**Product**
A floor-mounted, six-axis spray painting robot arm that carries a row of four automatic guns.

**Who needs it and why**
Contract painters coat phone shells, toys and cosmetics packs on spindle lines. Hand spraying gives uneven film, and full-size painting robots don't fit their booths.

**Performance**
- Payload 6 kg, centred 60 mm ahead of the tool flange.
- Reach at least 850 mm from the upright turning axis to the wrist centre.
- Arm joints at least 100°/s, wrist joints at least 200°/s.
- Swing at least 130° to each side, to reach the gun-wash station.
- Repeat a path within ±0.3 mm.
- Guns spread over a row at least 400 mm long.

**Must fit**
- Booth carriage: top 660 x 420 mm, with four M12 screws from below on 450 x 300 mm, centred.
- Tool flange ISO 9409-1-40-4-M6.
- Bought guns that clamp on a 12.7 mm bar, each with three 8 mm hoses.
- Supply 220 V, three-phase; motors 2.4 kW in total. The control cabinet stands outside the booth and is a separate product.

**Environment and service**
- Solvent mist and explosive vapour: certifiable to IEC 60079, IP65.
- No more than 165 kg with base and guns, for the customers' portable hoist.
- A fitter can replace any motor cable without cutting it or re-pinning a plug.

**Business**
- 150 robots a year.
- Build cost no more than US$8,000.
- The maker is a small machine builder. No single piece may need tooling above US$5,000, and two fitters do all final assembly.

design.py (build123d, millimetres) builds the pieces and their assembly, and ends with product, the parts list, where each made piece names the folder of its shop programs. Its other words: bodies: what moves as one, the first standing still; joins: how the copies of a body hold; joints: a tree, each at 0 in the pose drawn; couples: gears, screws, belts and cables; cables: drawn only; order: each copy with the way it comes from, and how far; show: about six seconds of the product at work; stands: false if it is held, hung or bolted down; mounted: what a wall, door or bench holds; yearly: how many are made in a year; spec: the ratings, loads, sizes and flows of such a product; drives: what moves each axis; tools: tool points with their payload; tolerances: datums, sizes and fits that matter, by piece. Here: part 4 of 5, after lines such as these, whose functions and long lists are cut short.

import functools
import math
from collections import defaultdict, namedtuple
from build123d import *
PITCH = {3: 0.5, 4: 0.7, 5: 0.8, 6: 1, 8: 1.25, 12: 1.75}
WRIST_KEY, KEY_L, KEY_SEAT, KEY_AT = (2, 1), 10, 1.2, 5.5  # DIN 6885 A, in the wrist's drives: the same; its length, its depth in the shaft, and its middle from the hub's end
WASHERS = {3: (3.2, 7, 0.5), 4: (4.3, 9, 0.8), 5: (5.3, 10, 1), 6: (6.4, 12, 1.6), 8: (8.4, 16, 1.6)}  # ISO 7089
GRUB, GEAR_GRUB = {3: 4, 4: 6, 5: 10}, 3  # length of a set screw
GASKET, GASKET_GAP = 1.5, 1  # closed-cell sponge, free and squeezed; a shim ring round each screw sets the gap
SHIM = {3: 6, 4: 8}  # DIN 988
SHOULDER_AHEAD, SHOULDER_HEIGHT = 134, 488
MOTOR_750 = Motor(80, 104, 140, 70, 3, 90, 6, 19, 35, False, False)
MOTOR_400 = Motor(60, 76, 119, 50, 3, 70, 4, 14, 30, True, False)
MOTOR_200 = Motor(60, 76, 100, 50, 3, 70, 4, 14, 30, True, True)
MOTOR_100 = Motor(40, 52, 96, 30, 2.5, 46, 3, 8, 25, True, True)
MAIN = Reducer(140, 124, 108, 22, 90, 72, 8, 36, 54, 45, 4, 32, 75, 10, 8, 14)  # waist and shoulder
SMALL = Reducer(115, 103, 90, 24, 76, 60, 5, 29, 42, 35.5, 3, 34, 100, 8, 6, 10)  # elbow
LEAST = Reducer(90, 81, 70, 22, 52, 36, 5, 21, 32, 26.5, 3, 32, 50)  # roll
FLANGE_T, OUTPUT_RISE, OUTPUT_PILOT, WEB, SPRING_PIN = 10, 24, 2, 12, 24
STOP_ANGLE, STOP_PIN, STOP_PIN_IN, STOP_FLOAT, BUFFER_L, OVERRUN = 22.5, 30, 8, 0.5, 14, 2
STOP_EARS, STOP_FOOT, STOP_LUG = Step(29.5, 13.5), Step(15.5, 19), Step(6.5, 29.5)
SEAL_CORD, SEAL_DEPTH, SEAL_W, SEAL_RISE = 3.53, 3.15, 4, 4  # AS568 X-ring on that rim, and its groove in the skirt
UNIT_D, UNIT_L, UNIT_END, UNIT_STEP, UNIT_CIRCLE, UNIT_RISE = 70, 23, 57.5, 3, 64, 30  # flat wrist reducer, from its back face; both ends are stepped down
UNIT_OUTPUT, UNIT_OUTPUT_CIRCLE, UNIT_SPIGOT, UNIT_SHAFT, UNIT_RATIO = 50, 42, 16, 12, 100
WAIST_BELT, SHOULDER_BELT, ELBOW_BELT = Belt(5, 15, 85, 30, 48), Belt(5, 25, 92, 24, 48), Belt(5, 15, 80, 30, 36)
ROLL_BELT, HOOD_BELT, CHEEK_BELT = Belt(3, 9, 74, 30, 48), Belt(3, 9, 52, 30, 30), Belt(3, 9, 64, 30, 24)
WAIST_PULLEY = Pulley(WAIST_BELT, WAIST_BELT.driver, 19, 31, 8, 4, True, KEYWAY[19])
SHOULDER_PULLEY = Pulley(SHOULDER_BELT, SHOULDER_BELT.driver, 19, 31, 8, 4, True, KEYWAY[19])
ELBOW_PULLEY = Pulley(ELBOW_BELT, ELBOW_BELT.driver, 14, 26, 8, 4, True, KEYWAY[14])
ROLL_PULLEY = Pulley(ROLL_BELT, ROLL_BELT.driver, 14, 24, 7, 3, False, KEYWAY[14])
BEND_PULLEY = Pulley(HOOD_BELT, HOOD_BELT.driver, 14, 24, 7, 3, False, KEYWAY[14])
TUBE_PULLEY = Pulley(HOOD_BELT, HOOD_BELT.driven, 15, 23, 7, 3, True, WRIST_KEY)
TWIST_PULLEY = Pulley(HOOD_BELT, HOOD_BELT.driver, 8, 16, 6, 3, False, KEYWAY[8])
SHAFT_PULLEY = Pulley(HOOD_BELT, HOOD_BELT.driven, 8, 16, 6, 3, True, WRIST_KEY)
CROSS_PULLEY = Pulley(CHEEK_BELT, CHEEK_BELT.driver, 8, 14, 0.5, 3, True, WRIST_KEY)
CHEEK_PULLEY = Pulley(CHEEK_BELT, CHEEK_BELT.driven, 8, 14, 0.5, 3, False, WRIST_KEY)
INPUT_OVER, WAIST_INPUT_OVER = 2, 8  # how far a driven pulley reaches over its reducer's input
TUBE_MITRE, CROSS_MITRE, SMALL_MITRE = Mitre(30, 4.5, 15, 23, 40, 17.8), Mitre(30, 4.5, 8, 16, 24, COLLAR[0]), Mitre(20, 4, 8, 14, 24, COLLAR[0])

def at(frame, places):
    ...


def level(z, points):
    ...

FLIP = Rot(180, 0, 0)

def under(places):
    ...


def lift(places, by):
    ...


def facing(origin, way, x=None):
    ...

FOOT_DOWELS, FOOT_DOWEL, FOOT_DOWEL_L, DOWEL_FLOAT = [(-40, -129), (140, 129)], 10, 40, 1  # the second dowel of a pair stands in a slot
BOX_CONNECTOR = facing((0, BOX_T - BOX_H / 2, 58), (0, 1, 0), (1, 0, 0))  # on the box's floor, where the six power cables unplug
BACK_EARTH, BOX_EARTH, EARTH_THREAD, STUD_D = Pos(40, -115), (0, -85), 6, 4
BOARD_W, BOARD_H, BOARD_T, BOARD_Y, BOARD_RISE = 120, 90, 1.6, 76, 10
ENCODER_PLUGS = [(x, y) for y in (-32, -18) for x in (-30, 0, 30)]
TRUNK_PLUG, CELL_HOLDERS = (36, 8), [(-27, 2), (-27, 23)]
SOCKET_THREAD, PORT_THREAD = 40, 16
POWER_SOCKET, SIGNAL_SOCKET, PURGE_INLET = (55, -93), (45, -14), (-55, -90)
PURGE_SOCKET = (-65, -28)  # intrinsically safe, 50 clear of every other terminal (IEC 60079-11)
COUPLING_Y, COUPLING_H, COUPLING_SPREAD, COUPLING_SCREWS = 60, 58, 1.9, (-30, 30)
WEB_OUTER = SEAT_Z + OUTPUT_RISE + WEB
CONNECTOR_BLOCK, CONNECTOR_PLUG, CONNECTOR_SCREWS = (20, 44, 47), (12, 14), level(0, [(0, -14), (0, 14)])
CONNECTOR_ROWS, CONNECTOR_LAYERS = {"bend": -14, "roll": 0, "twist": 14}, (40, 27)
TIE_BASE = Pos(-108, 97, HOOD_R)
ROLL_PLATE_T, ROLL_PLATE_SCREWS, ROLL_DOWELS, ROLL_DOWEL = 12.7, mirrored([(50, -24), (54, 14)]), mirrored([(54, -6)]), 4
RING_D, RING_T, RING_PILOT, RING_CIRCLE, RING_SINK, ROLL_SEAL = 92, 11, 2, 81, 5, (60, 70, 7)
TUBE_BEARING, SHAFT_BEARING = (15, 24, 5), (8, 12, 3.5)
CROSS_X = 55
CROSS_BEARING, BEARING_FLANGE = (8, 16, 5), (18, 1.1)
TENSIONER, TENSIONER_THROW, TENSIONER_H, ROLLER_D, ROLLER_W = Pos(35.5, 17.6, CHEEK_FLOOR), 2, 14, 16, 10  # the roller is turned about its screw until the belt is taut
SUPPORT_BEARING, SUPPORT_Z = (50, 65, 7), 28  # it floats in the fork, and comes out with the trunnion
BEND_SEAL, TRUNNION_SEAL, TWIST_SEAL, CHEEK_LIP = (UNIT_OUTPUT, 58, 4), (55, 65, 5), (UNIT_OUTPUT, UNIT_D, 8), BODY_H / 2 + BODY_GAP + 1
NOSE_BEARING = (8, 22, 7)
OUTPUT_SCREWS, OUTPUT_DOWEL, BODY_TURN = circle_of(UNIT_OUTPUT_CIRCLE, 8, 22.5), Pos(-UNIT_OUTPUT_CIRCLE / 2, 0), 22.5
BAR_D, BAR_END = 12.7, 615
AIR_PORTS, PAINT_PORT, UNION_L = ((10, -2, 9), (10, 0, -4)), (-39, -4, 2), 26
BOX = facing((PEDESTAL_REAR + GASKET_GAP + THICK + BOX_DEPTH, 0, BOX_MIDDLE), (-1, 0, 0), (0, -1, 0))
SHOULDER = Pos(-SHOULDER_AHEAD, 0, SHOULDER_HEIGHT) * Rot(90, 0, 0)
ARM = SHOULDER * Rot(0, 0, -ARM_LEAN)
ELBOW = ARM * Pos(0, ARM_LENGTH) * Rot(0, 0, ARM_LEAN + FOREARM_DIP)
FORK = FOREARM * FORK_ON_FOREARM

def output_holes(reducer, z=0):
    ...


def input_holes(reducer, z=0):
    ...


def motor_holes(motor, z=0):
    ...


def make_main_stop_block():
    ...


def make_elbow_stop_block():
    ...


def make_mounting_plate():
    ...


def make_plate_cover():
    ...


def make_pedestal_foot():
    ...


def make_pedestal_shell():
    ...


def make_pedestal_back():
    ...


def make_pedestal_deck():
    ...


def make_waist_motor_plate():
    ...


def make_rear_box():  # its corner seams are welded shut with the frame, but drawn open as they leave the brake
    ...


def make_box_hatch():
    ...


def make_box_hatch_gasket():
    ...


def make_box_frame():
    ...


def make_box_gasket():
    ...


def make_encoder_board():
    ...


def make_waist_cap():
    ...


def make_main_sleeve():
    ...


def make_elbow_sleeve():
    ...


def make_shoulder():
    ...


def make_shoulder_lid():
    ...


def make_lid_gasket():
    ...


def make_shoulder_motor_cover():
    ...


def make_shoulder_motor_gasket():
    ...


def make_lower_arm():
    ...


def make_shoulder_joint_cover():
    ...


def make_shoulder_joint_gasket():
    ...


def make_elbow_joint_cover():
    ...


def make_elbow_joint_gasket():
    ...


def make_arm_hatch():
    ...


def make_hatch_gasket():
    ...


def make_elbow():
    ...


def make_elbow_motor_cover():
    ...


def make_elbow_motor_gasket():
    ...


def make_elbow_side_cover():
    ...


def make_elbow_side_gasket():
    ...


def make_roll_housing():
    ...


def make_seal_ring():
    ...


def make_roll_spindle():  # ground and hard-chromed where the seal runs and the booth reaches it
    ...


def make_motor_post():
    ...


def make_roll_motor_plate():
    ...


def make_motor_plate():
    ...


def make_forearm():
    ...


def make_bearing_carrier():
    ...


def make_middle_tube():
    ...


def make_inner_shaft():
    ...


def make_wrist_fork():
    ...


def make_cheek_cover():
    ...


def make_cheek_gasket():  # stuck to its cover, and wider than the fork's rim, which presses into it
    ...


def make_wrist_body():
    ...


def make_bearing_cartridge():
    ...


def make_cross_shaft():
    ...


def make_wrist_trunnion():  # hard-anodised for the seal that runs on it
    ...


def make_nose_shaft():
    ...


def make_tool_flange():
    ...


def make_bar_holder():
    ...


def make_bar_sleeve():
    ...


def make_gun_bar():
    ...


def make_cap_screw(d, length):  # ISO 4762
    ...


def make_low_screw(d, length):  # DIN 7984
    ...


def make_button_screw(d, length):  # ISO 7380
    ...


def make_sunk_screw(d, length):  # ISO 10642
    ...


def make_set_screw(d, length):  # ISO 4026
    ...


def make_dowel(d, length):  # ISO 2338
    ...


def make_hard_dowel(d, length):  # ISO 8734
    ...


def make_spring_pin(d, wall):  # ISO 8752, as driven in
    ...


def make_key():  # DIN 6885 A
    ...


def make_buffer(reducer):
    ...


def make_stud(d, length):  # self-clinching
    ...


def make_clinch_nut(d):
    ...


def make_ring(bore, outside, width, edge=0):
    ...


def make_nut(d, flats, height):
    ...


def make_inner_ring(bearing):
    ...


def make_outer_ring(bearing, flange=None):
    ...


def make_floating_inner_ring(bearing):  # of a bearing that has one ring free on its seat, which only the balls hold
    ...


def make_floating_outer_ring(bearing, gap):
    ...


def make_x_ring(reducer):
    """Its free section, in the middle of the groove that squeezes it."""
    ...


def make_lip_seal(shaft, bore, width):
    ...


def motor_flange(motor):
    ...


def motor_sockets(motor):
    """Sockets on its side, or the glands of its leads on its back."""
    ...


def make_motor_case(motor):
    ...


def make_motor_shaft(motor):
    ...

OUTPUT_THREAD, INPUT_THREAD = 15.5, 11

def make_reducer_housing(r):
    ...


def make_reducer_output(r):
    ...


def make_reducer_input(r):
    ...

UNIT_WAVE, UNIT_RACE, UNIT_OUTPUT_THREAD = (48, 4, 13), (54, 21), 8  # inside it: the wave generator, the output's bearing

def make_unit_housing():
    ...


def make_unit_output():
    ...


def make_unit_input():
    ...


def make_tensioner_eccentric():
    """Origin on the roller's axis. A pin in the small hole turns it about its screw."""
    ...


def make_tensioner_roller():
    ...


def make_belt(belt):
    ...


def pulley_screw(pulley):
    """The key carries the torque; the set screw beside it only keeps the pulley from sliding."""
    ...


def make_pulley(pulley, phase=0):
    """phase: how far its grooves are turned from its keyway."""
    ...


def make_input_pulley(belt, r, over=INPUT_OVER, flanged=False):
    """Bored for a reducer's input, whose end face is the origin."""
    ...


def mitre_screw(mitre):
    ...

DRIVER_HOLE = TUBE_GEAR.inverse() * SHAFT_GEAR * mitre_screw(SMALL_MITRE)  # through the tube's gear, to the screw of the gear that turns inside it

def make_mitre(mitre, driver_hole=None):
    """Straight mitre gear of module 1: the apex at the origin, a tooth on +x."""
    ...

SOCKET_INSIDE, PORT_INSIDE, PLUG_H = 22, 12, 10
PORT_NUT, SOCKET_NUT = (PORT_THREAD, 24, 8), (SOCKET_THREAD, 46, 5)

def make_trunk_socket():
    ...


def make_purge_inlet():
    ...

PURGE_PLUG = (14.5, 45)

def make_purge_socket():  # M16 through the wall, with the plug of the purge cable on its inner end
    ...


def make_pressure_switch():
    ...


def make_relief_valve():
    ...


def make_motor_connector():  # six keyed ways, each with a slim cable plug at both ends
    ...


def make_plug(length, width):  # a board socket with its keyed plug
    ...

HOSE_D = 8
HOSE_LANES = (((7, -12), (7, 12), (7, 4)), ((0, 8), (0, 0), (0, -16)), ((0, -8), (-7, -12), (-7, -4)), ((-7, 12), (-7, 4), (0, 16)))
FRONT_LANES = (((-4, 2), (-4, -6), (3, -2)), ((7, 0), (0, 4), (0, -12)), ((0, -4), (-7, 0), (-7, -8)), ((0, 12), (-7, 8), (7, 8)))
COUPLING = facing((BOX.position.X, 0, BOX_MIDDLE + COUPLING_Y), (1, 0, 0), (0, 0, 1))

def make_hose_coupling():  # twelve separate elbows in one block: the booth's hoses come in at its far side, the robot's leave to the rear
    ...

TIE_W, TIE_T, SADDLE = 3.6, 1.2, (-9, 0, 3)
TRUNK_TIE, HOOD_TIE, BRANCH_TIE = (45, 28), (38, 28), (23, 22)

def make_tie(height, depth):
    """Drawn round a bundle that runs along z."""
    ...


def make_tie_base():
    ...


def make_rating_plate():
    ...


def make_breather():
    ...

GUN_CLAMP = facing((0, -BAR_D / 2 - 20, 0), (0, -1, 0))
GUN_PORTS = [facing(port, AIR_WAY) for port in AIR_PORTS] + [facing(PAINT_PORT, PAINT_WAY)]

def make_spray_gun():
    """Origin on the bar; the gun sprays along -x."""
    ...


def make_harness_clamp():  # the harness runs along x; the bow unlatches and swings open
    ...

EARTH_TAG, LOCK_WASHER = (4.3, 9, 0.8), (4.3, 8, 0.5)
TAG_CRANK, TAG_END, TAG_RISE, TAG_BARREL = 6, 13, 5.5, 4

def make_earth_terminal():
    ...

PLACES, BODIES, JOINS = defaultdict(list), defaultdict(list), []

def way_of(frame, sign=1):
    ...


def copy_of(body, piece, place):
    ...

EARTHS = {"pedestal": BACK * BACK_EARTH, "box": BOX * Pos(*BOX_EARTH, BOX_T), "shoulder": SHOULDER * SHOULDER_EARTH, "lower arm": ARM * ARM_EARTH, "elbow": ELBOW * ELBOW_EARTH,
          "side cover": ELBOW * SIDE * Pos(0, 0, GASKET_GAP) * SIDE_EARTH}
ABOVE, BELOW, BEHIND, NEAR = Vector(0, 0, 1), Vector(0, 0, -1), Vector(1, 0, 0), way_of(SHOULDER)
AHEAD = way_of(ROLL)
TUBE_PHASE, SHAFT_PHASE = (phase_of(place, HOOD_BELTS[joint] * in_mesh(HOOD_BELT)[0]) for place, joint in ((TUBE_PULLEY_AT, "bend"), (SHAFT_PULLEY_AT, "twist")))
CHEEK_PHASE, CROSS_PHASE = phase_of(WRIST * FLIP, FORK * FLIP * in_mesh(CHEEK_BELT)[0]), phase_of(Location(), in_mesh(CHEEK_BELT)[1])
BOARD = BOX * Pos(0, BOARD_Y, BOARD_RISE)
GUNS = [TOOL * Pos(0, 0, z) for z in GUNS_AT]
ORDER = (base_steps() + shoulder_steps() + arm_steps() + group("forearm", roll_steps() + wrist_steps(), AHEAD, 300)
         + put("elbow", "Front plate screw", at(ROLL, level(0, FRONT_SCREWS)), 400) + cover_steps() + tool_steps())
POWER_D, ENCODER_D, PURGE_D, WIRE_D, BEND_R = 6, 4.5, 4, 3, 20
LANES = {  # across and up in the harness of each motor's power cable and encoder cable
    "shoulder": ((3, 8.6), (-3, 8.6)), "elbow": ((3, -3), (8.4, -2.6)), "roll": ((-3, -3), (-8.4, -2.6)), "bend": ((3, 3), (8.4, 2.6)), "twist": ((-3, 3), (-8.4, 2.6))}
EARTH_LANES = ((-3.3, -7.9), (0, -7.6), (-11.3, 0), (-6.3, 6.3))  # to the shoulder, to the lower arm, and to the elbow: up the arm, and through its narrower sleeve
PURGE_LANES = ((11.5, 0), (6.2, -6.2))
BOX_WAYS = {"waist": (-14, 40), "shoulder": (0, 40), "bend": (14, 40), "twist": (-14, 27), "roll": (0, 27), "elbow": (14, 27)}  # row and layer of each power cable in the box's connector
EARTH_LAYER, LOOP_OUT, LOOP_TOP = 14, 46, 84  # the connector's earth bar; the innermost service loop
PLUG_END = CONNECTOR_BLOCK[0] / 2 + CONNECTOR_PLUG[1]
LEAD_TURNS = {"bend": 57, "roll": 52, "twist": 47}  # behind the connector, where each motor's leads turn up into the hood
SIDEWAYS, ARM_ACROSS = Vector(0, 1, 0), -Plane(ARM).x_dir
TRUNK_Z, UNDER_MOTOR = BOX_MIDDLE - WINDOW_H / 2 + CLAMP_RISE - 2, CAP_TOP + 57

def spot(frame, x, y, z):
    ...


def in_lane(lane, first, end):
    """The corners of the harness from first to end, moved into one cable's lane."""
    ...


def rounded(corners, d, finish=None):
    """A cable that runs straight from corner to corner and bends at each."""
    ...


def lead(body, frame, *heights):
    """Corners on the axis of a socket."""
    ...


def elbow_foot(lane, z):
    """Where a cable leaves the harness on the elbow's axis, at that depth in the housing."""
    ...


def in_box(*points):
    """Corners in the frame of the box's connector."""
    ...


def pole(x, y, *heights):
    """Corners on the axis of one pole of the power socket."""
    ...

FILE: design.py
def service_loop(start, row, layer, lane):
    """From the box's connector toward the hatch, up, and back to the middle: unplugged, a cable's end reaches out of the hatch."""
    wider = (CONNECTOR_LAYERS[0] - layer) / 2
    return in_box((-start, row, layer), (-LOOP_OUT - wider, row, layer), (-LOOP_OUT - wider, row, LOOP_TOP + wider), (-lane[0], row, LOOP_TOP + wider))


def socket_tails():
    """From the power socket to the box's connector; they stay in the box."""
    for row, layer in BOX_WAYS.values():
        end = spot(BOX_CONNECTOR, PLUG_END, row, layer)
        yield rounded(pole(-row / 2, end.Y - POWER_SOCKET[1], 0, end.Z - SOCKET_INSIDE) + in_box((PLUG_END, row, layer)), POWER_D)


def motor_cables():
    connector, cables = PLACES["Motor connector"][-1], list(socket_tails())
    for k, (joint, motor) in enumerate((("waist", MOTOR_750), ("shoulder", MOTOR_750), ("elbow", MOTOR_400), ("roll", MOTOR_200), ("bend", MOTOR_200), ("twist", MOTOR_100))):
        case, plug = PLACES[joint.capitalize() + " motor case"][0], BOARD * Pos(*ENCODER_PLUGS[k], BOARD_T + PLUG_H)
        for d, end, lane, layer in zip((POWER_D, ENCODER_D), at(case, motor_sockets(motor)), LANES.get(joint, ((0, 14), (0, 14))), CONNECTOR_LAYERS):
            start = service_loop(PLUG_END, *BOX_WAYS[joint], lane) if d == POWER_D else lead("base", plug, 0, 55)
            if joint == "waist":
                corners = start + lead("base", end, 50, 0)
            elif joint == "shoulder":
                corners = start + in_lane(lane, 0, 3) + [("shoulder", spot(SHOULDER, 50, UNDER_MOTOR + lane[1] - SHOULDER_HEIGHT, -lane[0]))] + lead("shoulder", end, 41, 0)
            elif joint == "elbow":
                corners = start + in_lane(lane, 0, -1) + elbow_foot(lane, (ELBOW.inverse() * end).position.Z) + lead("elbow", end, 36, 0)
            else:
                row = connector * facing((0, CONNECTOR_ROWS[joint], layer), (1, 0, 0))
                corners = start + in_lane(lane, 0, -1) + elbow_foot(lane, (ELBOW.inverse() * row).position.Z) + lead("elbow", row, -PLUG_END - 30, -PLUG_END)
                turn = lead("elbow", row, PLUG_END, LEAD_TURNS[joint])
                cables.append(rounded(turn + lead("elbow", end, (end.inverse() * Pos(turn[1][1])).position.Z, 0), d))
            cables.append(rounded(corners, d))
    return cables


def signal_cables():
    """From the signal socket to the board; and, blue and screened, from the purge socket to the pressure switch and on to the outlet's flow switch."""
    terminal = lambda piece, y, *heights: lead("elbow", PLACES[piece][0] * Pos(0, y, -PORT_INSIDE) * FLIP, *heights)
    to_switch = (lead("base", BOX * Pos(*PURGE_SOCKET, PURGE_PLUG[1]), 0, 55) + in_lane(PURGE_LANES[0], 0, -2) + in_lane(PURGE_LANES[1], -2, -1) + elbow_foot(PURGE_LANES[1], -54)
                 + [("elbow", spot(ELBOW, 74, -14, -54)), ("elbow", spot(ELBOW, 100, -25, -54))] + terminal("Pressure switch", 5, 24, 0))
    return [rounded(lead("base", BOX * Pos(*SIGNAL_SOCKET, SOCKET_INSIDE), 0, 45) + lead("base", BOARD * Pos(*TRUNK_PLUG, BOARD_T + PLUG_H), 45, 0), ENCODER_D + 2),
            rounded(to_switch, PURGE_D, "blue plastic"), rounded(terminal("Pressure switch", -5, 0, 13) + terminal("Relief valve", 5.5, 13, 0), WIRE_D, "blue plastic")]


def earth_wires():
    """From the power socket to the box and to its connector's earth bar; from that bar to a terminal on each housing; and from the elbow's connector to the cover that carries it."""
    tag = lambda body, name, *points: [(body, spot(EARTHS[name], x, TAG_END + y, TAG_RISE + z)) for x, y, z in (*points, (0, 0, 0))]
    side, front, rows = CONNECTOR_BLOCK[0] / 2, -CONNECTOR_BLOCK[1] / 2, list(CONNECTOR_ROWS.values())
    harness = lambda lane, end: service_loop(side, rows[EARTH_LANES.index(lane)], EARTH_LAYER, lane) + in_lane(lane, 0, end)
    shoulder, arm, outer, elbow = EARTH_LANES
    foot = lambda frame, lane, k, z: spot(frame, *(frame.inverse() * Pos(in_lane(lane, k, None)[0][1])).position.to_tuple()[:2], z)
    return [rounded(corners, WIRE_D, "green plastic") for corners in (
        pole(0, -14, 0, 36) + in_box((side + 20, 0, EARTH_LAYER), (side, 0, EARTH_LAYER)),
        pole(-6, 14, 0, 14) + tag("base", "box", (0, 14, 28.6), (0, 14, 0)),
        in_box((-5, front, EARTH_LAYER), (-5, front - 14, EARTH_LAYER)) + tag("base", "pedestal", (0, 16, 26), (0, 16, 0)),
        harness(shoulder, 3) + tag("shoulder", "shoulder", (0, 22, 7.5)),
        harness(arm, 5) + [("lower arm", foot(ARM, arm, 5, WEB_OUTER + TAG_RISE))] + tag("lower arm", "lower arm"),
        harness(outer, -2) + in_lane(elbow, -2, -1) + elbow_foot(elbow, 60) + [("elbow", spot(ELBOW, 100, 46, 60)), ("elbow", spot(ELBOW, 146, 44, 70))] + tag("elbow", "elbow", (0, 17, 0)),
        [("elbow", spot(PLACES["Motor connector"][-1], 0, front, TAG_RISE))] + tag("elbow", "side cover"))]


# The hose bundle: body, middle, how far it opens, and how far it is twisted. Its free loop, 1.5 m up to the hood, is the slack for waist, shoulder and elbow.
# Only the coupling and the hood's tie hold it; the points between go with the nearest link
LOOP = [("base", Vector(point), spread, 0) for point, spread in (((485, -2, 233), 1.6), ((550, -25, 226), 1.3), ((588, -85, 230), 1.2), ((555, -140, 255), 1.2), ((475, -145, 295), 1.3), ((390, -132, 365), 1.4))]
TRUNK = [("base", spot(COUPLING, 0, 0, COUPLING_H), COUPLING_SPREAD, 0), *LOOP, ("base", Vector(322, -122, 458), 1.5, 10), ("base", Vector(272, -122, 556), 1, 20), ("shoulder", Vector(239, -135, 661), 1.3, 20),
         ("lower arm", Vector(210, -145, 750), 1.3, 25), ("lower arm", Vector(176, -150, 844), 1, 55), ("elbow", Vector(138, -155, 901), 1, 50), ("elbow", Vector(87, -160, 947), 1, 25), ("elbow", Vector(32, -160, 969), 1, 10),
         ("elbow", Vector(-45, -155, 976), 1, 15), ("elbow", Vector(-124, -135, 974), 1, 35), ("elbow", spot(ELBOW * TIE_BASE, SADDLE[0], 0, SADDLE[2] + TIE_T + HOOD_TIE[1] / 2), 1, 0),
         ("forearm", Vector(-295, -85, 947), 1, 0), ("forearm", Vector(-353, -88, 922), 1, 0), ("flange", Vector(-425, -118, 887), 1, 0), ("flange", Vector(-477, -215, 865), 1, 0)]
LOW_TIE_AT, REAR_TIE_AT, HOOD_TIE_AT = 8, 11, 17
FAR_SIDE = [("elbow", Vector(141, -112, 903)), ("elbow", Vector(112, -15, 930)), ("elbow", Vector(74, 86, 958)), ("elbow", Vector(-20, 118, 970)), ("elbow", Vector(-150, 108, 957)), ("forearm", Vector(-275, 70, 925)),
            ("forearm", Vector(-360, 26, 893)), ("forearm", Vector(-414, 5, 877)), ("flange", Vector(-462, -42, 874))]  # the first gun's hoses; behind the elbow
FAR_TIE_AT, BAR_TIE = 7, facing((-506, -320, 861), (-0.15, -1, 0), (1, -0.15, 0))
BRANCHES = (([], [], [(-505, -85, 861), (-556, -106, 846)]), ([], [], [(-520, -255, 843), (-562, -280, 840)]),
            ([spot(BAR_TIE, -4, 4, 0)], [spot(BAR_TIE, -4, -4, 0)], [(-510, -310, 836), (-552, -400, 832)]),
            ([spot(BAR_TIE, 4, 4, 0), (-506, -450, 863)], [spot(BAR_TIE, 4, -4, 0), (-510, -450, 871)], [(-520, -330, 852), (-532, -440, 840), (-556, -535, 829)]))


def bundle_frame(stations, k):
    before, here, after = (stations[max(0, min(len(stations) - 1, k + n))][1] for n in (-1, 0, 1))
    way = {0: BEHIND, HOOD_TIE_AT: AHEAD}.get(k if stations is TRUNK else None, (after - before).normalized())
    across = SIDEWAYS if way.Z > 0.6 else ABOVE.cross(way) * -1
    return facing(here, way, across - way * across.dot(way)) * Rot(0, 0, stations[k][3] if stations is TRUNK else 0)


def hoses():
    for n, gun in enumerate(GUNS):
        for k, (colour, port) in enumerate(zip(("#f0451a plastic", "#2a78e8 plastic", "#d8dcd6 plastic"), GUN_PORTS)):
            lane = lambda stations, station, lanes, spread: (stations[station][0], spot(bundle_frame(stations, station), lanes[n][k][0] * spread, -lanes[n][k][1] * spread, 0))
            points = [lane(TRUNK, station, HOSE_LANES if station < HOOD_TIE_AT else FRONT_LANES, TRUNK[station][2]) for station in range(len(TRUNK) if n else REAR_TIE_AT + 1)]
            points += [lane(FAR_SIDE, station, FRONT_LANES, 1) for station in range(len(FAR_SIDE)) if not n]
            points += [("flange", Vector(point)) for point in BRANCHES[n][k]] + [("flange", spot(gun * port, 0, 0, UNION_L))]
            ways = [BEHIND] + [((after - here).normalized() + (here - before).normalized()).normalized() for (_, before), (_, here), (_, after) in zip(points, points[1:], points[2:])] + [way_of(gun * port, -1)]
            yield {"d": HOSE_D, "finish": colour, "through": [[body, point, way] for (body, point), way in zip(points, ways)]}


def ties():
    """Cords tied round the bundle where it hangs free."""
    places = [(stations[k][0], bundle_frame(stations, k), size) for stations, k, size in ((TRUNK, LOW_TIE_AT, TRUNK_TIE), (TRUNK, REAR_TIE_AT, TRUNK_TIE), (FAR_SIDE, FAR_TIE_AT, BRANCH_TIE))]
    for body, frame, (height, depth) in places + [("flange", BAR_TIE, BRANCH_TIE)]:
        turns = [math.tau * k / 8 for k in range(9)]
        yield {"d": 2.5, "finish": "white plastic", "through": [
            [body, spot(frame, depth / 2 * math.cos(a), height / 2 * math.sin(a), 0), (spot(frame, -depth * math.sin(a), height * math.cos(a), 0) - frame.position).normalized()] for a in turns]}


ORDER.append({"put": [copy_of("elbow", "Hood tie", bundle_frame(TRUNK, HOOD_TIE_AT) * Rot(0, 0, 180))], "in_place": "tied"})
JOINS.append(["Hood tie-1", "Tie base-1", "tie"])  # it is left loose, as a guide through which the hoses slide


def placed(piece, shape):
    return [place * shape for place in PLACES[piece]]


if __name__ == "__main__":
    assembly = Compound(children=[
        *placed("Mounting plate", make_mounting_plate()),  # Mounting plate
        *placed("Plate cover", make_plate_cover()),  # Plate cover
        *placed("Pedestal foot", make_pedestal_foot()),  # Pedestal foot
        *placed("Pedestal shell", make_pedestal_shell()),  # Pedestal shell
        *placed("Pedestal back", make_pedestal_back()),  # Pedestal back
        *placed("Pedestal deck", make_pedestal_deck()),  # Pedestal deck
        *placed("Rear box", make_rear_box()),  # Rear box
        *placed("Box frame", make_box_frame()),  # Box frame
        *placed("Box hatch", make_box_hatch()),  # Box hatch
        *placed("Encoder board", make_encoder_board()),  # Encoder board
        *placed("Waist cap", make_waist_cap()),  # Waist cap
        *placed("Waist motor plate", make_waist_motor_plate()),  # Waist motor plate
        *placed("Main stop block", make_main_stop_block()),  # Main stop block
        *placed("Elbow stop block", make_elbow_stop_block()),  # Elbow stop block
        *placed("Main cable sleeve", make_main_sleeve()),  # Main cable sleeve
        *placed("Elbow cable sleeve", make_elbow_sleeve()),  # Elbow cable sleeve
        *placed("Shoulder housing", make_shoulder()),  # Shoulder housing
        *placed("Lower arm", make_lower_arm()),  # Lower arm
        *placed("Elbow housing", make_elbow()),  # Elbow housing
        *placed("Shoulder lid", make_shoulder_lid()),  # Shoulder lid
        *placed("Shoulder motor cover", make_shoulder_motor_cover()),  # Shoulder motor cover
        *placed("Shoulder joint cover", make_shoulder_joint_cover()),  # Shoulder joint cover
        *placed("Elbow joint cover", make_elbow_joint_cover()),  # Elbow joint cover
        *placed("Arm hatch", make_arm_hatch()),  # Arm hatch
        *placed("Elbow motor cover", make_elbow_motor_cover()),  # Elbow motor cover
        *placed("Elbow side cover", make_elbow_side_cover()),  # Elbow side cover
        *placed("Box gasket", make_box_gasket()),  # Box gasket
        *placed("Box hatch gasket", make_box_hatch_gasket()),  # Box hatch gasket
        *placed("Lid gasket", make_lid_gasket()),  # Lid gasket
        *placed("Shoulder motor gasket", make_shoulder_motor_gasket()),  # Shoulder motor gasket
        *placed("Shoulder joint gasket", make_shoulder_joint_gasket()),  # Shoulder joint gasket
        *placed("Elbow joint gasket", make_elbow_joint_gasket()),  # Elbow joint gasket
        *placed("Hatch gasket", make_hatch_gasket()),  # Hatch gasket
        *placed("Elbow motor gasket", make_elbow_motor_gasket()),  # Elbow motor gasket
        *placed("Elbow side gasket", make_elbow_side_gasket()),  # Elbow side gasket
        *placed("Cheek gasket", make_cheek_gasket()),  # Cheek gasket
        *placed("Roll housing", make_roll_housing()),  # Roll housing
        *placed("Seal ring", make_seal_ring()),  # Seal ring
        *placed("Roll spindle", make_roll_spindle()),  # Roll spindle
        *placed("Roll motor plate", make_roll_motor_plate()),  # Roll motor plate
        *placed("Motor post", make_motor_post()),  # Motor post
        *placed("Motor plate", make_motor_plate()),  # Motor plate
        *placed("Forearm tube", make_forearm()),  # Forearm tube
        *placed("Bearing carrier", make_bearing_carrier()),  # Bearing carrier
        *placed("Middle tube", make_middle_tube()),  # Middle tube
        *placed("Inner shaft", make_inner_shaft()),  # Inner shaft
        *placed("Wrist fork", make_wrist_fork()),  # Wrist fork
        *placed("Cheek cover", make_cheek_cover()),  # Cheek cover
        *placed("Wrist body", make_wrist_body()),  # Wrist body
        *placed("Bearing cartridge", make_bearing_cartridge()),  # Bearing cartridge
        *placed("Cross shaft", make_cross_shaft()),  # Cross shaft
        *placed("Wrist trunnion", make_wrist_trunnion()),  # Wrist trunnion
        *placed("Nose shaft", make_nose_shaft()),  # Nose shaft
        *placed("Tool flange", make_tool_flange()),  # Tool flange
        *placed("Bar holder", make_bar_holder()),  # Bar holder
        *placed("Bar sleeve", make_bar_sleeve()),  # Bar sleeve
        *placed("Gun bar", make_gun_bar()),  # Gun bar
        *placed("Waist motor case", make_motor_case(MOTOR_750)),  # Waist motor case
        *placed("Waist motor shaft", make_motor_shaft(MOTOR_750)),  # Waist motor shaft
        *placed("Shoulder motor case", make_motor_case(MOTOR_750)),  # Shoulder motor case
        *placed("Shoulder motor shaft", make_motor_shaft(MOTOR_750)),  # Shoulder motor shaft
        *placed("Elbow motor case", make_motor_case(MOTOR_400)),  # Elbow motor case
        *placed("Elbow motor shaft", make_motor_shaft(MOTOR_400)),  # Elbow motor shaft
        *placed("Bend motor case", make_motor_case(MOTOR_200)),  # Bend motor case
        *placed("Bend motor shaft", make_motor_shaft(MOTOR_200)),  # Bend motor shaft
        *placed("Twist motor case", make_motor_case(MOTOR_100)),  # Twist motor case
        *placed("Twist motor shaft", make_motor_shaft(MOTOR_100)),  # Twist motor shaft
        *placed("Roll motor case", make_motor_case(MOTOR_200)),  # Roll motor case
        *placed("Roll motor shaft", make_motor_shaft(MOTOR_200)),  # Roll motor shaft
        *placed("Main reducer housing", make_reducer_housing(MAIN)),  # Main reducer housing
        *placed("Main reducer output", make_reducer_output(MAIN)),  # Main reducer output
        *placed("Main reducer input", make_reducer_input(MAIN)),  # Main reducer input
        *placed("Main joint seal", make_x_ring(MAIN)),  # Main joint seal
        *placed("Main stop buffer", make_buffer(MAIN)),  # Main stop buffer
        *placed("Elbow reducer housing", make_reducer_housing(SMALL)),  # Elbow reducer housing
        *placed("Elbow reducer output", make_reducer_output(SMALL)),  # Elbow reducer output
        *placed("Elbow reducer input", make_reducer_input(SMALL)),  # Elbow reducer input
        *placed("Elbow joint seal", make_x_ring(SMALL)),  # Elbow joint seal
        *placed("Elbow stop buffer", make_buffer(SMALL)),  # Elbow stop buffer
        *placed("Roll reducer housing", make_reducer_housing(LEAST)),  # Roll reducer housing
        *placed("Roll reducer output", make_reducer_output(LEAST)),  # Roll reducer output
        *placed("Roll reducer input", make_reducer_input(LEAST)),  # Roll reducer input
        *placed("Wrist reducer housing", make_unit_housing()),  # Wrist reducer housing
        *placed("Wrist reducer output", make_unit_output()),  # Wrist reducer output
        *placed("Wrist reducer input", make_unit_input()),  # Wrist reducer input
        *placed("Waist belt", make_belt(WAIST_BELT)),  # Waist belt
        *placed("Shoulder belt", make_belt(SHOULDER_BELT)),  # Shoulder belt
        *placed("Elbow belt", make_belt(ELBOW_BELT)),  # Elbow belt
        *placed("Roll belt", make_belt(ROLL_BELT)),  # Roll belt
        *placed("Hood belt", make_belt(HOOD_BELT)),  # Hood belt
        *placed("Cheek belt", make_belt(CHEEK_BELT)),  # Cheek belt
        *placed("Tensioner eccentric", make_tensioner_eccentric()),  # Tensioner eccentric
        *placed("Tensioner roller", make_tensioner_roller()),  # Tensioner roller
        *placed("Waist motor pulley", make_pulley(WAIST_PULLEY)),  # Waist motor pulley
        *placed("Shoulder motor pulley", make_pulley(SHOULDER_PULLEY)),  # Shoulder motor pulley
        *placed("Elbow motor pulley", make_pulley(ELBOW_PULLEY)),  # Elbow motor pulley
        *placed("Roll motor pulley", make_pulley(ROLL_PULLEY)),  # Roll motor pulley
        *placed("Bend motor pulley", make_pulley(BEND_PULLEY)),  # Bend motor pulley
        *placed("Tube pulley", make_pulley(TUBE_PULLEY, TUBE_PHASE)),  # Tube pulley
        *placed("Twist motor pulley", make_pulley(TWIST_PULLEY)),  # Twist motor pulley
        *placed("Shaft pulley", make_pulley(SHAFT_PULLEY, SHAFT_PHASE)),  # Shaft pulley
        *placed("Cross pulley", make_pulley(CROSS_PULLEY, CROSS_PHASE)),  # Cross pulley
        *placed("Cheek pulley", make_pulley(CHEEK_PULLEY, CHEEK_PHASE)),  # Cheek pulley
        *placed("Waist input pulley", make_input_pulley(WAIST_BELT, MAIN, WAIST_INPUT_OVER)),  # Waist input pulley
        *placed("Shoulder input pulley", make_input_pulley(SHOULDER_BELT, MAIN)),  # Shoulder input pulley
        *placed("Elbow input pulley", make_input_pulley(ELBOW_BELT, SMALL)),  # Elbow input pulley
        *placed("Roll input pulley", make_input_pulley(ROLL_BELT, LEAST, flanged=True)),  # Roll input pulley
        *placed("Tube mitre gear", make_mitre(TUBE_MITRE, DRIVER_HOLE)),  # Tube mitre gear
        *placed("Cross mitre gear", make_mitre(CROSS_MITRE)),  # Cross mitre gear
        *placed("Small mitre gear", make_mitre(SMALL_MITRE)),  # Small mitre gear
        *placed("Support bearing inner ring", make_floating_inner_ring(SUPPORT_BEARING)),  # Support bearing inner ring
        *placed("Support bearing outer ring", make_floating_outer_ring(SUPPORT_BEARING, 0.1)),  # Support bearing outer ring
        *placed("Cross bearing inner ring", make_inner_ring(CROSS_BEARING)),  # Cross bearing inner ring
        *placed("Cross bearing outer ring", make_outer_ring(CROSS_BEARING, BEARING_FLANGE)),  # Cross bearing outer ring
        *placed("Tube bearing inner ring", make_inner_ring(TUBE_BEARING)),  # Tube bearing inner ring
        *placed("Tube bearing outer ring", make_outer_ring(TUBE_BEARING)),  # Tube bearing outer ring
        *placed("Nose bearing inner ring", make_inner_ring(NOSE_BEARING)),  # Nose bearing inner ring
        *placed("Nose bearing outer ring", make_outer_ring(NOSE_BEARING)),  # Nose bearing outer ring
        *placed("Shaft bearing inner ring", make_floating_inner_ring(SHAFT_BEARING)),  # Shaft bearing inner ring
        *placed("Shaft bearing outer ring", make_floating_outer_ring(SHAFT_BEARING, 0.2)),  # Shaft bearing outer ring
        *placed("Roll lip seal", make_lip_seal(*ROLL_SEAL)),  # Roll lip seal
        *placed("Bend lip seal", make_lip_seal(*BEND_SEAL)),  # Bend lip seal

        *placed("Trunnion lip seal", make_lip_seal(*TRUNNION_SEAL)),  # Trunnion lip seal
        *placed("Twist lip seal", make_lip_seal(*TWIST_SEAL)),  # Twist lip seal
        *placed("Spray gun", make_spray_gun()),  # Spray gun
        *placed("Hose coupling", make_hose_coupling()),  # Hose coupling
        *placed("Power socket", make_trunk_socket()),  # Power socket
        *placed("Signal socket", make_trunk_socket()),  # Signal socket
        *placed("Purge socket", make_purge_socket()),  # Purge socket
        *placed("Purge inlet", make_purge_inlet()),  # Purge inlet
        *placed("Pressure switch", make_pressure_switch()),  # Pressure switch
        *placed("Relief valve", make_relief_valve()),  # Relief valve
        *placed("Motor connector", make_motor_connector()),  # Motor connector
        *placed("Socket nut", make_nut(*SOCKET_NUT)),  # Socket nut
        *placed("Port nut", make_nut(*PORT_NUT)),  # Port nut
        *placed("Breather", make_breather()),  # Breather
        *placed("Encoder plug", make_plug(22.4, 5.8)),  # Encoder plug
        *placed("Trunk plug", make_plug(38.1, 9)),  # Trunk plug
        *placed("Earth terminal", make_earth_terminal()),  # Earth terminal
        *placed("Earth lock washer", make_ring(*LOCK_WASHER)),  # Earth lock washer
        *placed("Harness clamp", make_harness_clamp()),  # Harness clamp
        *placed("Standoff", make_ring(3, 4.2, BOARD_RISE)),  # Standoff
        *placed("Tie base", make_tie_base()),  # Tie base
        *placed("Rating plate", make_rating_plate()),  # Rating plate
        *placed("Hood tie", make_tie(*HOOD_TIE)),  # Hood tie
        *placed("Main output washer", make_ring(*WASHERS[8])),  # Main output washer
        *placed("Elbow output washer", make_ring(*WASHERS[5])),  # Elbow output washer
        *placed("Waist plate washer", make_ring(*WASHERS[6])),  # Waist plate washer
        *placed("Roll motor washer", make_ring(*WASHERS[4])),  # Roll motor washer
        *placed("Bend motor washer", make_ring(*WASHERS[4])),  # Bend motor washer
        *placed("Twist motor washer", make_ring(*WASHERS[3])),  # Twist motor washer
        *placed("Shoulder motor washer", make_ring(*WASHERS[6])),  # Shoulder motor washer
        *placed("Elbow motor washer", make_ring(*WASHERS[4])),  # Elbow motor washer
        *placed("Bonding washer", make_ring(*WASHERS[8])),  # Bonding washer
        *placed("Bonding screw", make_cap_screw(8, 12)),  # Bonding screw
        *placed("Earth stud", make_stud(STUD_D, 10)),  # Earth stud
        *placed("Earth nut", make_nut(4, 7, 3.2)),  # Earth nut
        *placed("Hatch nut", make_clinch_nut(4)),  # Hatch nut
        *placed("Shim ring 3", make_ring(3.06, SHIM[3], GASKET_GAP)),  # Shim ring 3
        *placed("Shim ring 4", make_ring(4.06, SHIM[4], GASKET_GAP)),  # Shim ring 4
        *placed("Waist motor screw", make_sunk_screw(6, 16)),  # Waist motor screw
        *placed("Waist plate screw", make_cap_screw(6, 20)),  # Waist plate screw
        *placed("Cap screw", make_cap_screw(6, 30)),  # Cap screw
        *placed("Main flange screw", make_cap_screw(8, 22)),  # Main flange screw
        *placed("Main stop screw", make_low_screw(8, 25)),  # Main stop screw
        *placed("Main output screw", make_cap_screw(8, 25)),  # Main output screw
        *placed("Main input screw", make_cap_screw(4, 16)),  # Main input screw
        *placed("Sleeve screw", make_cap_screw(3, 12)),  # Sleeve screw
        *placed("Shoulder motor screw", make_cap_screw(6, 20)),  # Shoulder motor screw
        *placed("Elbow flange screw", make_cap_screw(5, 20)),  # Elbow flange screw
        *placed("Elbow stop screw", make_cap_screw(5, 25)),  # Elbow stop screw
        *placed("Elbow output screw", make_cap_screw(5, 20)),  # Elbow output screw
        *placed("Elbow input screw", make_cap_screw(3, 12)),  # Elbow input screw
        *placed("Elbow motor screw", make_cap_screw(4, 16)),  # Elbow motor screw
        *placed("Roll flange screw", make_cap_screw(5, 20)),  # Roll flange screw
        *placed("Roll output screw", make_cap_screw(5, 20)),  # Roll output screw
        *placed("Roll input screw", make_cap_screw(3, 12)),  # Roll input screw
        *placed("Post screw", make_cap_screw(5, 55)),  # Post screw
        *placed("Motor plate screw", make_cap_screw(5, 25)),  # Motor plate screw
        *placed("Fork screw", make_cap_screw(5, 35)),  # Fork screw
        *placed("Wrist reducer screw", make_cap_screw(3, 25)),  # Wrist reducer screw
        *placed("Tool flange screw", make_cap_screw(4, 10)),  # Tool flange screw
        *placed("Wrist body screw", make_cap_screw(4, 60)),  # Wrist body screw
        *placed("Earth screw", make_cap_screw(4, 6)),  # Earth screw
        *placed("Coupling screw", make_cap_screw(5, 10)),  # Coupling screw
        *placed("Board screw", make_cap_screw(3, 6)),  # Board screw
        *placed("Gun clamp screw", make_cap_screw(6, 20)),  # Gun clamp screw
        *placed("Foot bolt", make_cap_screw(12, 35)),  # Foot bolt
        *placed("Seal ring screw", make_cap_screw(4, 12)),  # Seal ring screw
        *placed("Forearm screw", make_cap_screw(6, 16)),  # Forearm screw
        *placed("Front plate screw", make_cap_screw(5, 25)),  # Front plate screw
        *placed("Cover screw M4", make_button_screw(4, 10)),  # Cover screw M4
        *placed("Cover screw M3", make_button_screw(3, 8)),  # Cover screw M3
        *placed("Tie base screw", make_button_screw(4, 8)),  # Tie base screw
        *placed("Tensioner screw", make_button_screw(3, 20)),  # Tensioner screw
        *placed("Round cover screw", make_sunk_screw(3, 10)),  # Round cover screw
        *placed("Roll motor screw", make_cap_screw(4, 16)),  # Roll motor screw
        *placed("Bend motor screw", make_cap_screw(4, 16)),  # Bend motor screw
        *placed("Twist motor screw", make_cap_screw(3, 12)),  # Twist motor screw
        *placed("Bar holder screw", make_sunk_screw(6, 16)),  # Bar holder screw
        *placed("M3 set screw", make_set_screw(3, GRUB[3])),  # M3 set screw
        *placed("Gear set screw", make_set_screw(3, GEAR_GRUB)),  # Gear set screw
        *placed("M4 set screw", make_set_screw(4, GRUB[4])),  # M4 set screw
        *placed("M5 set screw", make_set_screw(5, GRUB[5])),  # M5 set screw
        *placed("Bar set screw", make_set_screw(6, 10)),  # Bar set screw
        *placed("Parallel key", make_key()),  # Parallel key
        *placed("Foot dowel", make_hard_dowel(FOOT_DOWEL, FOOT_DOWEL_L)),  # Foot dowel
        *placed("Cap dowel", make_hard_dowel(6, 20)),  # Cap dowel
        *placed("Main stop pin", make_hard_dowel(MAIN.pin, STOP_PIN)),  # Main stop pin
        *placed("Elbow stop pin", make_hard_dowel(SMALL.pin, STOP_PIN)),  # Elbow stop pin
        *placed("Main output pin", make_spring_pin(MAIN.spring_pin, 1.5)),  # Main output pin
        *placed("Elbow output pin", make_spring_pin(SMALL.spring_pin, 1.2)),  # Elbow output pin
        *placed("Roll dowel", make_dowel(ROLL_DOWEL, 16)),  # Roll dowel
        *placed("Wrist dowel", make_hard_dowel(4, 10)),  # Wrist dowel
        *placed("Tool dowel", make_hard_dowel(6, 16)),  # Tool dowel
    ])


# ================================================================ the product
STEEL, SHEET_STEEL, SHAFT_STEEL, BEARING_STEEL = "mild steel S235", "steel DC01", "steel C45", "bearing steel 100Cr6"
ALUMINIUM, SHEET_ALUMINIUM, CASTING, STAINLESS, ACETAL = "aluminium 6061-T6", "aluminium 5052-H32", "aluminium A356", "stainless steel 304", "acetal (POM)"
BAR_STEEL = "alloy steel 42CrMo4"  # bought quenched and tempered
SPONGE = "foam"  # closed-cell FKM sponge, which bears the paint's solvents
RED, BARE = "#d81e0c paint", "aluminium"
MAIN_REDUCER = "cycloidal reducer, hollow, 75 to 1, 270 N m, with angular-contact output bearings and a ground, hard-chromed rim"
ELBOW_REDUCER = "strain wave reducer, hollow unit 25, high torque, 100 to 1, 120 N m, with a ground, hard-chromed rim"
ROLL_REDUCER = f"strain wave reducer, hollow unit 20, high torque, {LEAST.ratio} to 1, 44 N m mean, 73 N m peak, with crossed-roller output bearing"
WRIST_REDUCER = f"strain wave reducer, flat unit 20 with keyed input shaft and hard-chromed output, {UNIT_RATIO} to 1, 34 N m mean, 57 N m peak, with crossed-roller output bearing for 90 N m of tilt"
TENSIONER_UNIT = f"belt tensioning roller {ROLLER_D} x {ROLLER_W}, ball bearing, on an eccentric of {TENSIONER_THROW} mm throw"


def servo(watts):
    motor = {750: MOTOR_750, 400: MOTOR_400, 200: MOTOR_200, 100: MOTOR_100}[watts]
    build = "flying leads" if motor.leads else "plain holes in its flange" if motor.plain else "tapped flange"
    return f"AC servo motor {watts} W, 220 V, 3000 rpm, with 24 V brake, absolute encoder, thermal protector and {build}"


def made(folder, material, finish):
    return {"folder": folder, "material": material, "finish": finish}


def threads(d, places, depth, male=False):
    return [{"male": male, "d": d, "pitch": PITCH[d] if d < PORT_THREAD else 1.5, "from": place.position, "to": spot(place, 0, 0, -depth)} for place in places]


def bought(name, grams, material=SHAFT_STEEL, finish="steel", threads=()):
    return {"bought": name, "material": material, "finish": finish, "grams": grams, **({"threads": threads} if threads else {})}


def motor_case(motor, name, grams):
    return bought(name, grams, ALUMINIUM, "black paint", () if motor.plain else threads(motor.screw, motor_holes(motor), motor_flange(motor)))


def hard_dowel(d, length):
    return bought(f"hardened dowel pin {d} m6 x {length}, steel, ISO 8734", round(0.00617 * d * d * length, 1), "hardened steel, 60 HRC", "ground steel")


def shim_ring(d, grams):
    return bought(f"shim ring {d} x {SHIM[d]} x {GASKET_GAP}, steel, DIN 988", grams, "steel strip, cold rolled")


def lip_seal(shaft, bore, width, grams):  # its rubber case is 0.3 over the bore; drawn as fitted
    return bought(f"rotary shaft seal {shaft} x {bore} x {width}, FKM", grams, "rubber", "black rubber")


def x_ring(size, bore, grams):  # as a rotary seal it is 2% larger than its shaft, and the groove closes it
    return bought(f"X-ring AS568-{size}, {bore} x {SEAL_CORD}, FKM 75 Shore A", grams, "rubber FKM", "black rubber")


def timing_belt(belt, grams):
    return {**bought(f"timing belt HTD {belt.pitch}M, {belt.width} wide, endless, {belt.pitch * belt.teeth} long, {belt.teeth} teeth", grams, "rubber", "black rubber"), "flexible": True}


def timing_pulley(pulley, grams, material=ALUMINIUM, finish=BARE):
    screw = pulley_screw(pulley)
    return bought(f"timing pulley HTD {pulley.belt.pitch}M, {pulley.teeth} teeth, {pulley.belt.width} mm belt, hub {pulley.hub} x {pulley.hub_length}, bore {pulley.bore} and keyway {pulley.key[0]} to order",
                  grams, material, finish, threads(pulley.screw, [screw], screw.position.Y - pulley.bore / 2))


def input_pulley(belt, grams):
    return bought(f"timing pulley HTD {belt.pitch}M, {belt.driven} teeth, {belt.width} mm belt, bored to order", grams, ALUMINIUM, BARE)


def stop_buffer(reducer, grams):
    return bought(f"polyurethane buffer pad {reducer.buffer} x {BUFFER_L} x {STOP_LUG.top - STOP_FOOT.top}, 75 Shore D", grams, "rubber", "yellow rubber")


def spring_pin(reducer, grams):
    return bought(f"slotted spring pin ISO 8752 {reducer.spring_pin} x {SPRING_PIN}, heavy duty", grams, "spring steel", "blackened steel")


def mitre_gear(mitre, grams):
    return bought(f"mitre gear, module 1, {mitre.teeth} teeth, hardened, bore {mitre.bore} and keyway {WRIST_KEY[0]} to order", grams, threads=threads(3, [mitre_screw(mitre)], (mitre.hub - mitre.bore) / 2))


def wall_fitting(name, grams, d, length):
    return bought(name, grams, "brass C360", "nickel", threads(d, [Location()], length, male=True))


def lock_nut(nut, grams):
    return bought(f"lock nut M{nut[0]} x 1.5", grams, "brass C360", "nickel", threads(nut[0], [Pos(0, 0, nut[2])], nut[2]))


def hinge(name, on, frame, moves=None, travel=None, pose=0):
    return {"name": name, "type": "hinge", "on": on, "moves": moves or name, "at": frame.position, "axis": way_of(frame), **({"range": [end - pose for end in travel]} if travel else {})}


def geared(follows, drive, ratio, follower, driver, **more):
    return {"follows": follows, "drive": drive, "ratio": ratio, "between": [follower, driver], **more}


def belted(follows, drive, follower, driver, belt, **more):
    return {"follows": follows, "drive": drive, "between": [follower, driver], "belt": belt, **more}


def drive(joint, rated, peak, speed, **more):
    return {"joint": joint, "by": [f"{joint.capitalize()} motor case-1", f"{joint.capitalize()} motor shaft-1"], "rated": rated, "peak": peak, "speed": speed, "brake": True, **more}


HOSE_TIE = {**bought("hose tie, nylon, 3.6 wide", 0.5, "PA6", "white plastic"), "flexible": True}
CROSS = FORK * Pos(CROSS_X, 0)
product = {
    "name": "Spray painting robot arm",
    "yearly": 150,
    "pieces": {
        "Mounting plate": made("mounting_plate", STEEL, "black paint"),
        "Plate cover": made("plate_cover", SHEET_STEEL, RED),
        "Pedestal foot": made("pedestal_foot", STEEL, RED),
        "Pedestal shell": made("pedestal_shell", STEEL, RED),
        "Pedestal back": made("pedestal_back", STEEL, RED),
        "Pedestal deck": made("pedestal_deck", STEEL, RED),
        "Rear box": made("rear_box", SHEET_STEEL, RED),
        "Box frame": made("box_frame", SHEET_STEEL, RED),
        "Box hatch": made("box_hatch", SHEET_STEEL, RED),
        "Encoder board": made("encoder_board", "FR4", "green plastic"),
        "Waist cap": made("waist_cap", ALUMINIUM, RED),
        "Waist motor plate": made("waist_motor_plate", ALUMINIUM, BARE),
        "Main stop block": made("main_stop_block", BAR_STEEL, "steel"),
        "Elbow stop block": made("elbow_stop_block", BAR_STEEL, "steel"),
        "Main cable sleeve": made("main_sleeve", ACETAL, "white plastic"),
        "Elbow cable sleeve": made("elbow_sleeve", ACETAL, "white plastic"),
        "Shoulder housing": made("shoulder", CASTING, RED),
        "Lower arm": made("lower_arm", CASTING, RED),
        "Elbow housing": made("elbow", CASTING, RED),
        "Shoulder lid": made("shoulder_lid", ALUMINIUM, RED),
        "Shoulder motor cover": made("shoulder_motor_cover", SHEET_ALUMINIUM, RED),
        "Shoulder joint cover": made("shoulder_joint_cover", SHEET_ALUMINIUM, RED),
        "Elbow joint cover": made("elbow_joint_cover", SHEET_ALUMINIUM, RED),
        "Arm hatch": made("arm_hatch", SHEET_ALUMINIUM, RED),
        "Elbow motor cover": made("elbow_motor_cover", SHEET_ALUMINIUM, RED),
        "Elbow side cover": made("elbow_side_cover", SHEET_ALUMINIUM, RED),
        "Box gasket": made("box_gasket", SPONGE, "black rubber"),
        "Box hatch gasket": made("box_hatch_gasket", SPONGE, "black rubber"),
        "Lid gasket": made("lid_gasket", SPONGE, "black rubber"),
        "Shoulder motor gasket": made("shoulder_motor_gasket", SPONGE, "black rubber"),
        "Shoulder joint gasket": made("shoulder_joint_gasket", SPONGE, "black rubber"),
        "Elbow joint gasket": made("elbow_joint_gasket", SPONGE, "black rubber"),
        "Hatch gasket": made("hatch_gasket", SPONGE, "black rubber"),
        "Elbow motor gasket": made("elbow_motor_gasket", SPONGE, "black rubber"),
        "Elbow side gasket": made("elbow_side_gasket", SPONGE, "black rubber"),
        "Cheek gasket": made("cheek_gasket", SPONGE, "black rubber"),
        "Roll housing": made("roll_housing", ALUMINIUM, RED),
        "Seal ring": made("seal_ring", ALUMINIUM, RED),
        "Roll spindle": made("roll_spindle", SHAFT_STEEL, "chrome"),
        "Roll motor plate": made("roll_motor_plate", ALUMINIUM, BARE),
        "Motor post": made("motor_post", ALUMINIUM, BARE),
        "Motor plate": made("motor_plate", ALUMINIUM, BARE),
        "Forearm tube": made("forearm", ALUMINIUM, RED),
        "Bearing carrier": made("bearing_carrier", ALUMINIUM, BARE),
        "Middle tube": made("middle_tube", SHAFT_STEEL, "steel"),
        "Inner shaft": made("inner_shaft", SHAFT_STEEL, "steel"),
        "Wrist fork": made("wrist_fork", ALUMINIUM, BARE),
        "Cheek cover": made("cheek_cover", SHEET_ALUMINIUM, BARE),
        "Wrist body": made("wrist_body", ALUMINIUM, BARE),
        "Bearing cartridge": made("bearing_cartridge", ALUMINIUM, BARE),
        "Cross shaft": made("cross_shaft", SHAFT_STEEL, "steel"),
        "Wrist trunnion": made("wrist_trunnion", ALUMINIUM, "dark grey anodised aluminium"),
        "Nose shaft": made("nose_shaft", SHAFT_STEEL, "steel"),
        "Tool flange": made("tool_flange", STAINLESS, STAINLESS),
        "Bar holder": made("bar_holder", BAR_STEEL, "nickel"),
        "Bar sleeve": made("bar_sleeve", STAINLESS, STAINLESS),
        "Gun bar": made("gun_bar", BAR_STEEL, "nickel"),
        "Waist motor case": motor_case(MOTOR_750, servo(750), 2200),
        "Waist motor shaft": bought(servo(750), 600),
        "Shoulder motor case": motor_case(MOTOR_750, servo(750), 2200),
        "Shoulder motor shaft": bought(servo(750), 600),
        "Elbow motor case": motor_case(MOTOR_400, servo(400), 1150),
        "Elbow motor shaft": bought(servo(400), 300),
        "Bend motor case": motor_case(MOTOR_200, servo(200), 880),
        "Bend motor shaft": bought(servo(200), 220),
        "Twist motor case": motor_case(MOTOR_100, servo(100), 520),
        "Twist motor shaft": bought(servo(100), 120),
        "Roll motor case": motor_case(MOTOR_200, servo(200), 880),
        "Roll motor shaft": bought(servo(200), 220),
        "Main reducer housing": bought(MAIN_REDUCER, 2080),
        "Main reducer output": bought(MAIN_REDUCER, 790, threads=threads(MAIN.screw, output_holes(MAIN, OUTPUT_RISE), OUTPUT_THREAD)),
        "Main reducer input": bought(MAIN_REDUCER, 460, threads=threads(MAIN.input_screw, under(input_holes(MAIN, -MAIN.input_end)), INPUT_THREAD)),
        "Main joint seal": x_ring(255, 142.47, 8.2),
        "Main stop buffer": stop_buffer(MAIN, 2.4),
        "Elbow reducer housing": bought(ELBOW_REDUCER, 1400),
        "Elbow reducer output": bought(ELBOW_REDUCER, 600, threads=threads(SMALL.screw, output_holes(SMALL, OUTPUT_RISE), OUTPUT_THREAD)),
        "Elbow reducer input": bought(ELBOW_REDUCER, 290, threads=threads(SMALL.input_screw, under(input_holes(SMALL, -SMALL.input_end)), INPUT_THREAD)),
        "Elbow joint seal": x_ring(247, 117.07, 6.8),
        "Elbow stop buffer": stop_buffer(SMALL, 1.7),
        "Roll reducer housing": bought(ROLL_REDUCER, 900),
        "Roll reducer output": bought(ROLL_REDUCER, 280, threads=threads(LEAST.screw, output_holes(LEAST, OUTPUT_RISE), OUTPUT_THREAD)),
        "Roll reducer input": bought(ROLL_REDUCER, 190, threads=threads(LEAST.input_screw, under(input_holes(LEAST, -LEAST.input_end)), INPUT_THREAD)),
        "Wrist reducer housing": bought(WRIST_REDUCER, 320),
        "Wrist reducer output": bought(WRIST_REDUCER, 240, threads=threads(4, lift(OUTPUT_SCREWS, UNIT_RISE), UNIT_OUTPUT_THREAD)),
        "Wrist reducer input": bought(WRIST_REDUCER, 90),
        "Waist belt": timing_belt(WAIST_BELT, 23),
        "Shoulder belt": timing_belt(SHOULDER_BELT, 42),
        "Elbow belt": timing_belt(ELBOW_BELT, 22),
        "Roll belt": timing_belt(ROLL_BELT, 5),
        "Hood belt": timing_belt(HOOD_BELT, 3.5),
        "Cheek belt": timing_belt(CHEEK_BELT, 4),
        "Tensioner eccentric": bought(TENSIONER_UNIT, 6, BEARING_STEEL),
        "Tensioner roller": bought(TENSIONER_UNIT, 8, BEARING_STEEL),
        "Waist motor pulley": timing_pulley(WAIST_PULLEY, 73),
        "Shoulder motor pulley": timing_pulley(SHOULDER_PULLEY, 60),
        "Elbow motor pulley": timing_pulley(ELBOW_PULLEY, 76),
        "Roll motor pulley": timing_pulley(ROLL_PULLEY, 17),
        "Bend motor pulley": timing_pulley(BEND_PULLEY, 17),
        "Tube pulley": timing_pulley(TUBE_PULLEY, 18),
        "Twist motor pulley": timing_pulley(TWIST_PULLEY, 16),
        "Shaft pulley": timing_pulley(SHAFT_PULLEY, 19),
        "Cross pulley": timing_pulley(CROSS_PULLEY, 49, SHAFT_STEEL, "zinc steel"),
        "Cheek pulley": timing_pulley(CHEEK_PULLEY, 23, SHAFT_STEEL, "zinc steel"),
        "Waist input pulley": input_pulley(WAIST_BELT, 125),
        "Shoulder input pulley": input_pulley(SHOULDER_BELT, 135),
        "Elbow input pulley": input_pulley(ELBOW_BELT, 39),
        "Roll input pulley": input_pulley(ROLL_BELT, 32),
        "Tube mitre gear": mitre_gear(TUBE_MITRE, 55),
        "Cross mitre gear": mitre_gear(CROSS_MITRE, 24),
        "Small mitre gear": mitre_gear(SMALL_MITRE, 15),
        "Support bearing inner ring": bought("deep groove ball bearing 61810-2RS, 50 x 65 x 7", 21, BEARING_STEEL),
        "Support bearing outer ring": bought("deep groove ball bearing 61810-2RS, 50 x 65 x 7", 30, BEARING_STEEL),
        "Cross bearing inner ring": bought("flanged ball bearing F688-2Z, 8 x 16 x 5", 1.4, BEARING_STEEL),
        "Cross bearing outer ring": bought("flanged ball bearing F688-2Z, 8 x 16 x 5", 3.1, BEARING_STEEL),
        "Tube bearing inner ring": {"bought": "BEARING 6802"},
        "Tube bearing outer ring": {"bought": "BEARING 6802"},
        "Nose bearing inner ring": {"bought": "BEARING 608"},
        "Nose bearing outer ring": {"bought": "BEARING 608"},
        "Shaft bearing inner ring": bought("deep groove ball bearing MR128-2RS, 8 x 12 x 3.5", 0.4, BEARING_STEEL),
        "Shaft bearing outer ring": bought("deep groove ball bearing MR128-2RS, 8 x 12 x 3.5", 0.7, BEARING_STEEL),
        "Roll lip seal": lip_seal(*ROLL_SEAL, 9),
        "Bend lip seal": lip_seal(*BEND_SEAL, 4),
        "Trunnion lip seal": lip_seal(*TRUNNION_SEAL, 6),
        "Twist lip seal": lip_seal(*TWIST_SEAL, 17),
        "Spray gun": bought("automatic air spray gun, 1.0 nozzle, with bar clamp and 8 mm push-in unions", 480, STAINLESS, "chrome", threads(6, [GUN_CLAMP * Pos(0, 0, BAR_D / 2 - 6.7)], 13)),
        "Hose coupling": bought("12-way angle coupling block, push-in for 8 mm hose at inlets and outlets", 720, ALUMINIUM, BARE, threads(5, under(level(0, [(0, y) for y in COUPLING_SCREWS])), 10)),
        "Power socket": wall_fitting("circular panel socket M40, 37 poles, 400 V, 13 A, keyed", 140, SOCKET_THREAD, SOCKET_INSIDE),
        "Signal socket": wall_fitting("circular panel socket M40, 24 poles, screened, keyed", 140, SOCKET_THREAD, SOCKET_INSIDE),
        "Purge socket": {**wall_fitting("panel feed-through M12, 4 poles, screened, blue, for intrinsically safe circuits, with its cable plug", 45, PORT_THREAD, PORT_INSIDE), "finish": "blue plastic"},
        "Purge inlet": wall_fitting("bulkhead push-in union M16 for 8 mm hose", 40, PORT_THREAD, PORT_INSIDE),
        "Pressure switch": wall_fitting("pressure switch 50 Pa, M16, for an intrinsically safe circuit", 70, PORT_THREAD, PORT_INSIDE),
        "Relief valve": wall_fitting("relief valve 500 Pa with spark arrester and flow switch, M16", 70, PORT_THREAD, PORT_INSIDE),
        "Motor connector": bought("connector block with earth bar, 6 keyed ways and their 12 latching cable plugs of 12 mm, 250 V, 7 A", 80, "PBT-GF30", "black plastic", threads(4, under(CONNECTOR_SCREWS), 9)),
        "Socket nut": lock_nut(SOCKET_NUT, 24),
        "Port nut": lock_nut(PORT_NUT, 19),
        "Breather": bought("breather elbow M5 with filter", 9, "brass C360", "blackened steel", threads(5, [Location()], 5, male=True)),
        "Encoder plug": bought("JST XH 8-pole socket with its plug", 1, "PA6", "white plastic"),
        "Trunk plug": bought("box header 2 x 12 with its plug", 3, "PBT-GF30", "black plastic"),
        "Earth terminal": bought("ring terminal M4, cranked, for 2.5 mm2", 1, "copper", "tin"),
        "Earth lock washer": bought("toothed lock washer DIN 6798 A 4.3", 0.2, "spring steel", "zinc steel"),
        "Harness clamp": bought("hinged cable clamp 27 x 24 with releasable latch, its foot for bonding with epoxy", 4, "PA6", "black plastic"),
        "Standoff": {"bought": "STANDOFF M3x10"},
        "Tie base": bought("cable tie saddle, screwed, M4", 3, "PA6", "white plastic"),
        "Rating plate": bought("self-adhesive rating plate 110 x 40", 9.5, ALUMINIUM, "#30343c paint"),
        "Hood tie": HOSE_TIE,
        "Main output washer": {"bought": "ISO7089 M8"},
        "Elbow output washer": {"bought": "ISO7089 M5"},
        "Waist plate washer": {"bought": "ISO7089 M6"},
        "Roll motor washer": {"bought": "ISO7089 M4"},
        "Bend motor washer": {"bought": "ISO7089 M4"},
        "Twist motor washer": {"bought": "ISO7089 M3"},
        "Shoulder motor washer": {"bought": "ISO7089 M6"},
        "Elbow motor washer": {"bought": "ISO7089 M4"},
        "Bonding washer": {"bought": "ISO7089 M8"},
        "Bonding screw": {"bought": "ISO4762 M8x12", "finish": "zinc steel"},
        "Earth stud": {"bought": "STUD M4x10"},
        "Earth nut": {"bought": "ISO4032 M4"},
        "Hatch nut": {"bought": "CLINCH M4"},
        "Shim ring 3": shim_ring(3, 0.17),
        "Shim ring 4": shim_ring(4, 0.3),
        "Waist motor screw": {"bought": "ISO10642 M6x16"},
        "Waist plate screw": {"bought": "ISO4762 M6x20"},
        "Cap screw": {"bought": "ISO4762 M6x30"},
        "Main flange screw": {"bought": "ISO4762 M8x22"},
        "Main stop screw": bought("low head socket screw DIN 7984 M8 x 25, grade 10.9", 12, "bolt steel 23MnB4", threads=threads(8, [Location()], 25, male=True)),
        "Main output screw": {"bought": "ISO4762 M8x25"},
        "Main input screw": {"bought": "ISO4762 M4x16"},
        "Sleeve screw": {"bought": "ISO4762 M3x12"},
        "Shoulder motor screw": {"bought": "ISO4762 M6x20"},
        "Elbow flange screw": {"bought": "ISO4762 M5x20"},
        "Elbow stop screw": {"bought": "ISO4762 M5x25"},
        "Elbow output screw": {"bought": "ISO4762 M5x20"},
        "Elbow input screw": {"bought": "ISO4762 M3x12"},
        "Elbow motor screw": {"bought": "ISO4762 M4x16"},
        "Roll flange screw": {"bought": "ISO4762 M5x20"},
        "Roll output screw": {"bought": "ISO4762 M5x20"},
        "Roll input screw": {"bought": "ISO4762 M3x12"},
        "Post screw": {"bought": "ISO4762 M5x55"},
        "Motor plate screw": {"bought": "ISO4762 M5x25"},
        "Fork screw": {"bought": "ISO4762 M5x35"},
        "Wrist reducer screw": {"bought": "ISO4762 M3x25"},
        "Tool flange screw": {"bought": "ISO4762 M4x10"},
        "Wrist body screw": {"bought": "ISO4762 M4x60"},
        "Earth screw": {"bought": "ISO4762 M4x6"},
        "Coupling screw": {"bought": "ISO4762 M5x10"},
        "Board screw": {"bought": "ISO4762 M3x6"},
        "Gun clamp screw": {"bought": "ISO4762 M6x20", "finish": "zinc steel"},
        "Foot bolt": {"bought": "ISO4762 M12x35", "finish": "black steel"},
        "Seal ring screw": {"bought": "ISO4762 M4x12", "finish": "black steel"},
        "Forearm screw": {"bought": "ISO4762 M6x16", "finish": "black steel"},
        "Front plate screw": {"bought": "ISO4762 M5x25", "finish": "black steel"},
        "Cover screw M4": {"bought": "ISO7380 M4x10", "finish": "zinc steel"},
        "Cover screw M3": {"bought": "ISO7380 M3x8", "finish": "zinc steel"},
        "Tie base screw": {"bought": "ISO7380 M4x8"},
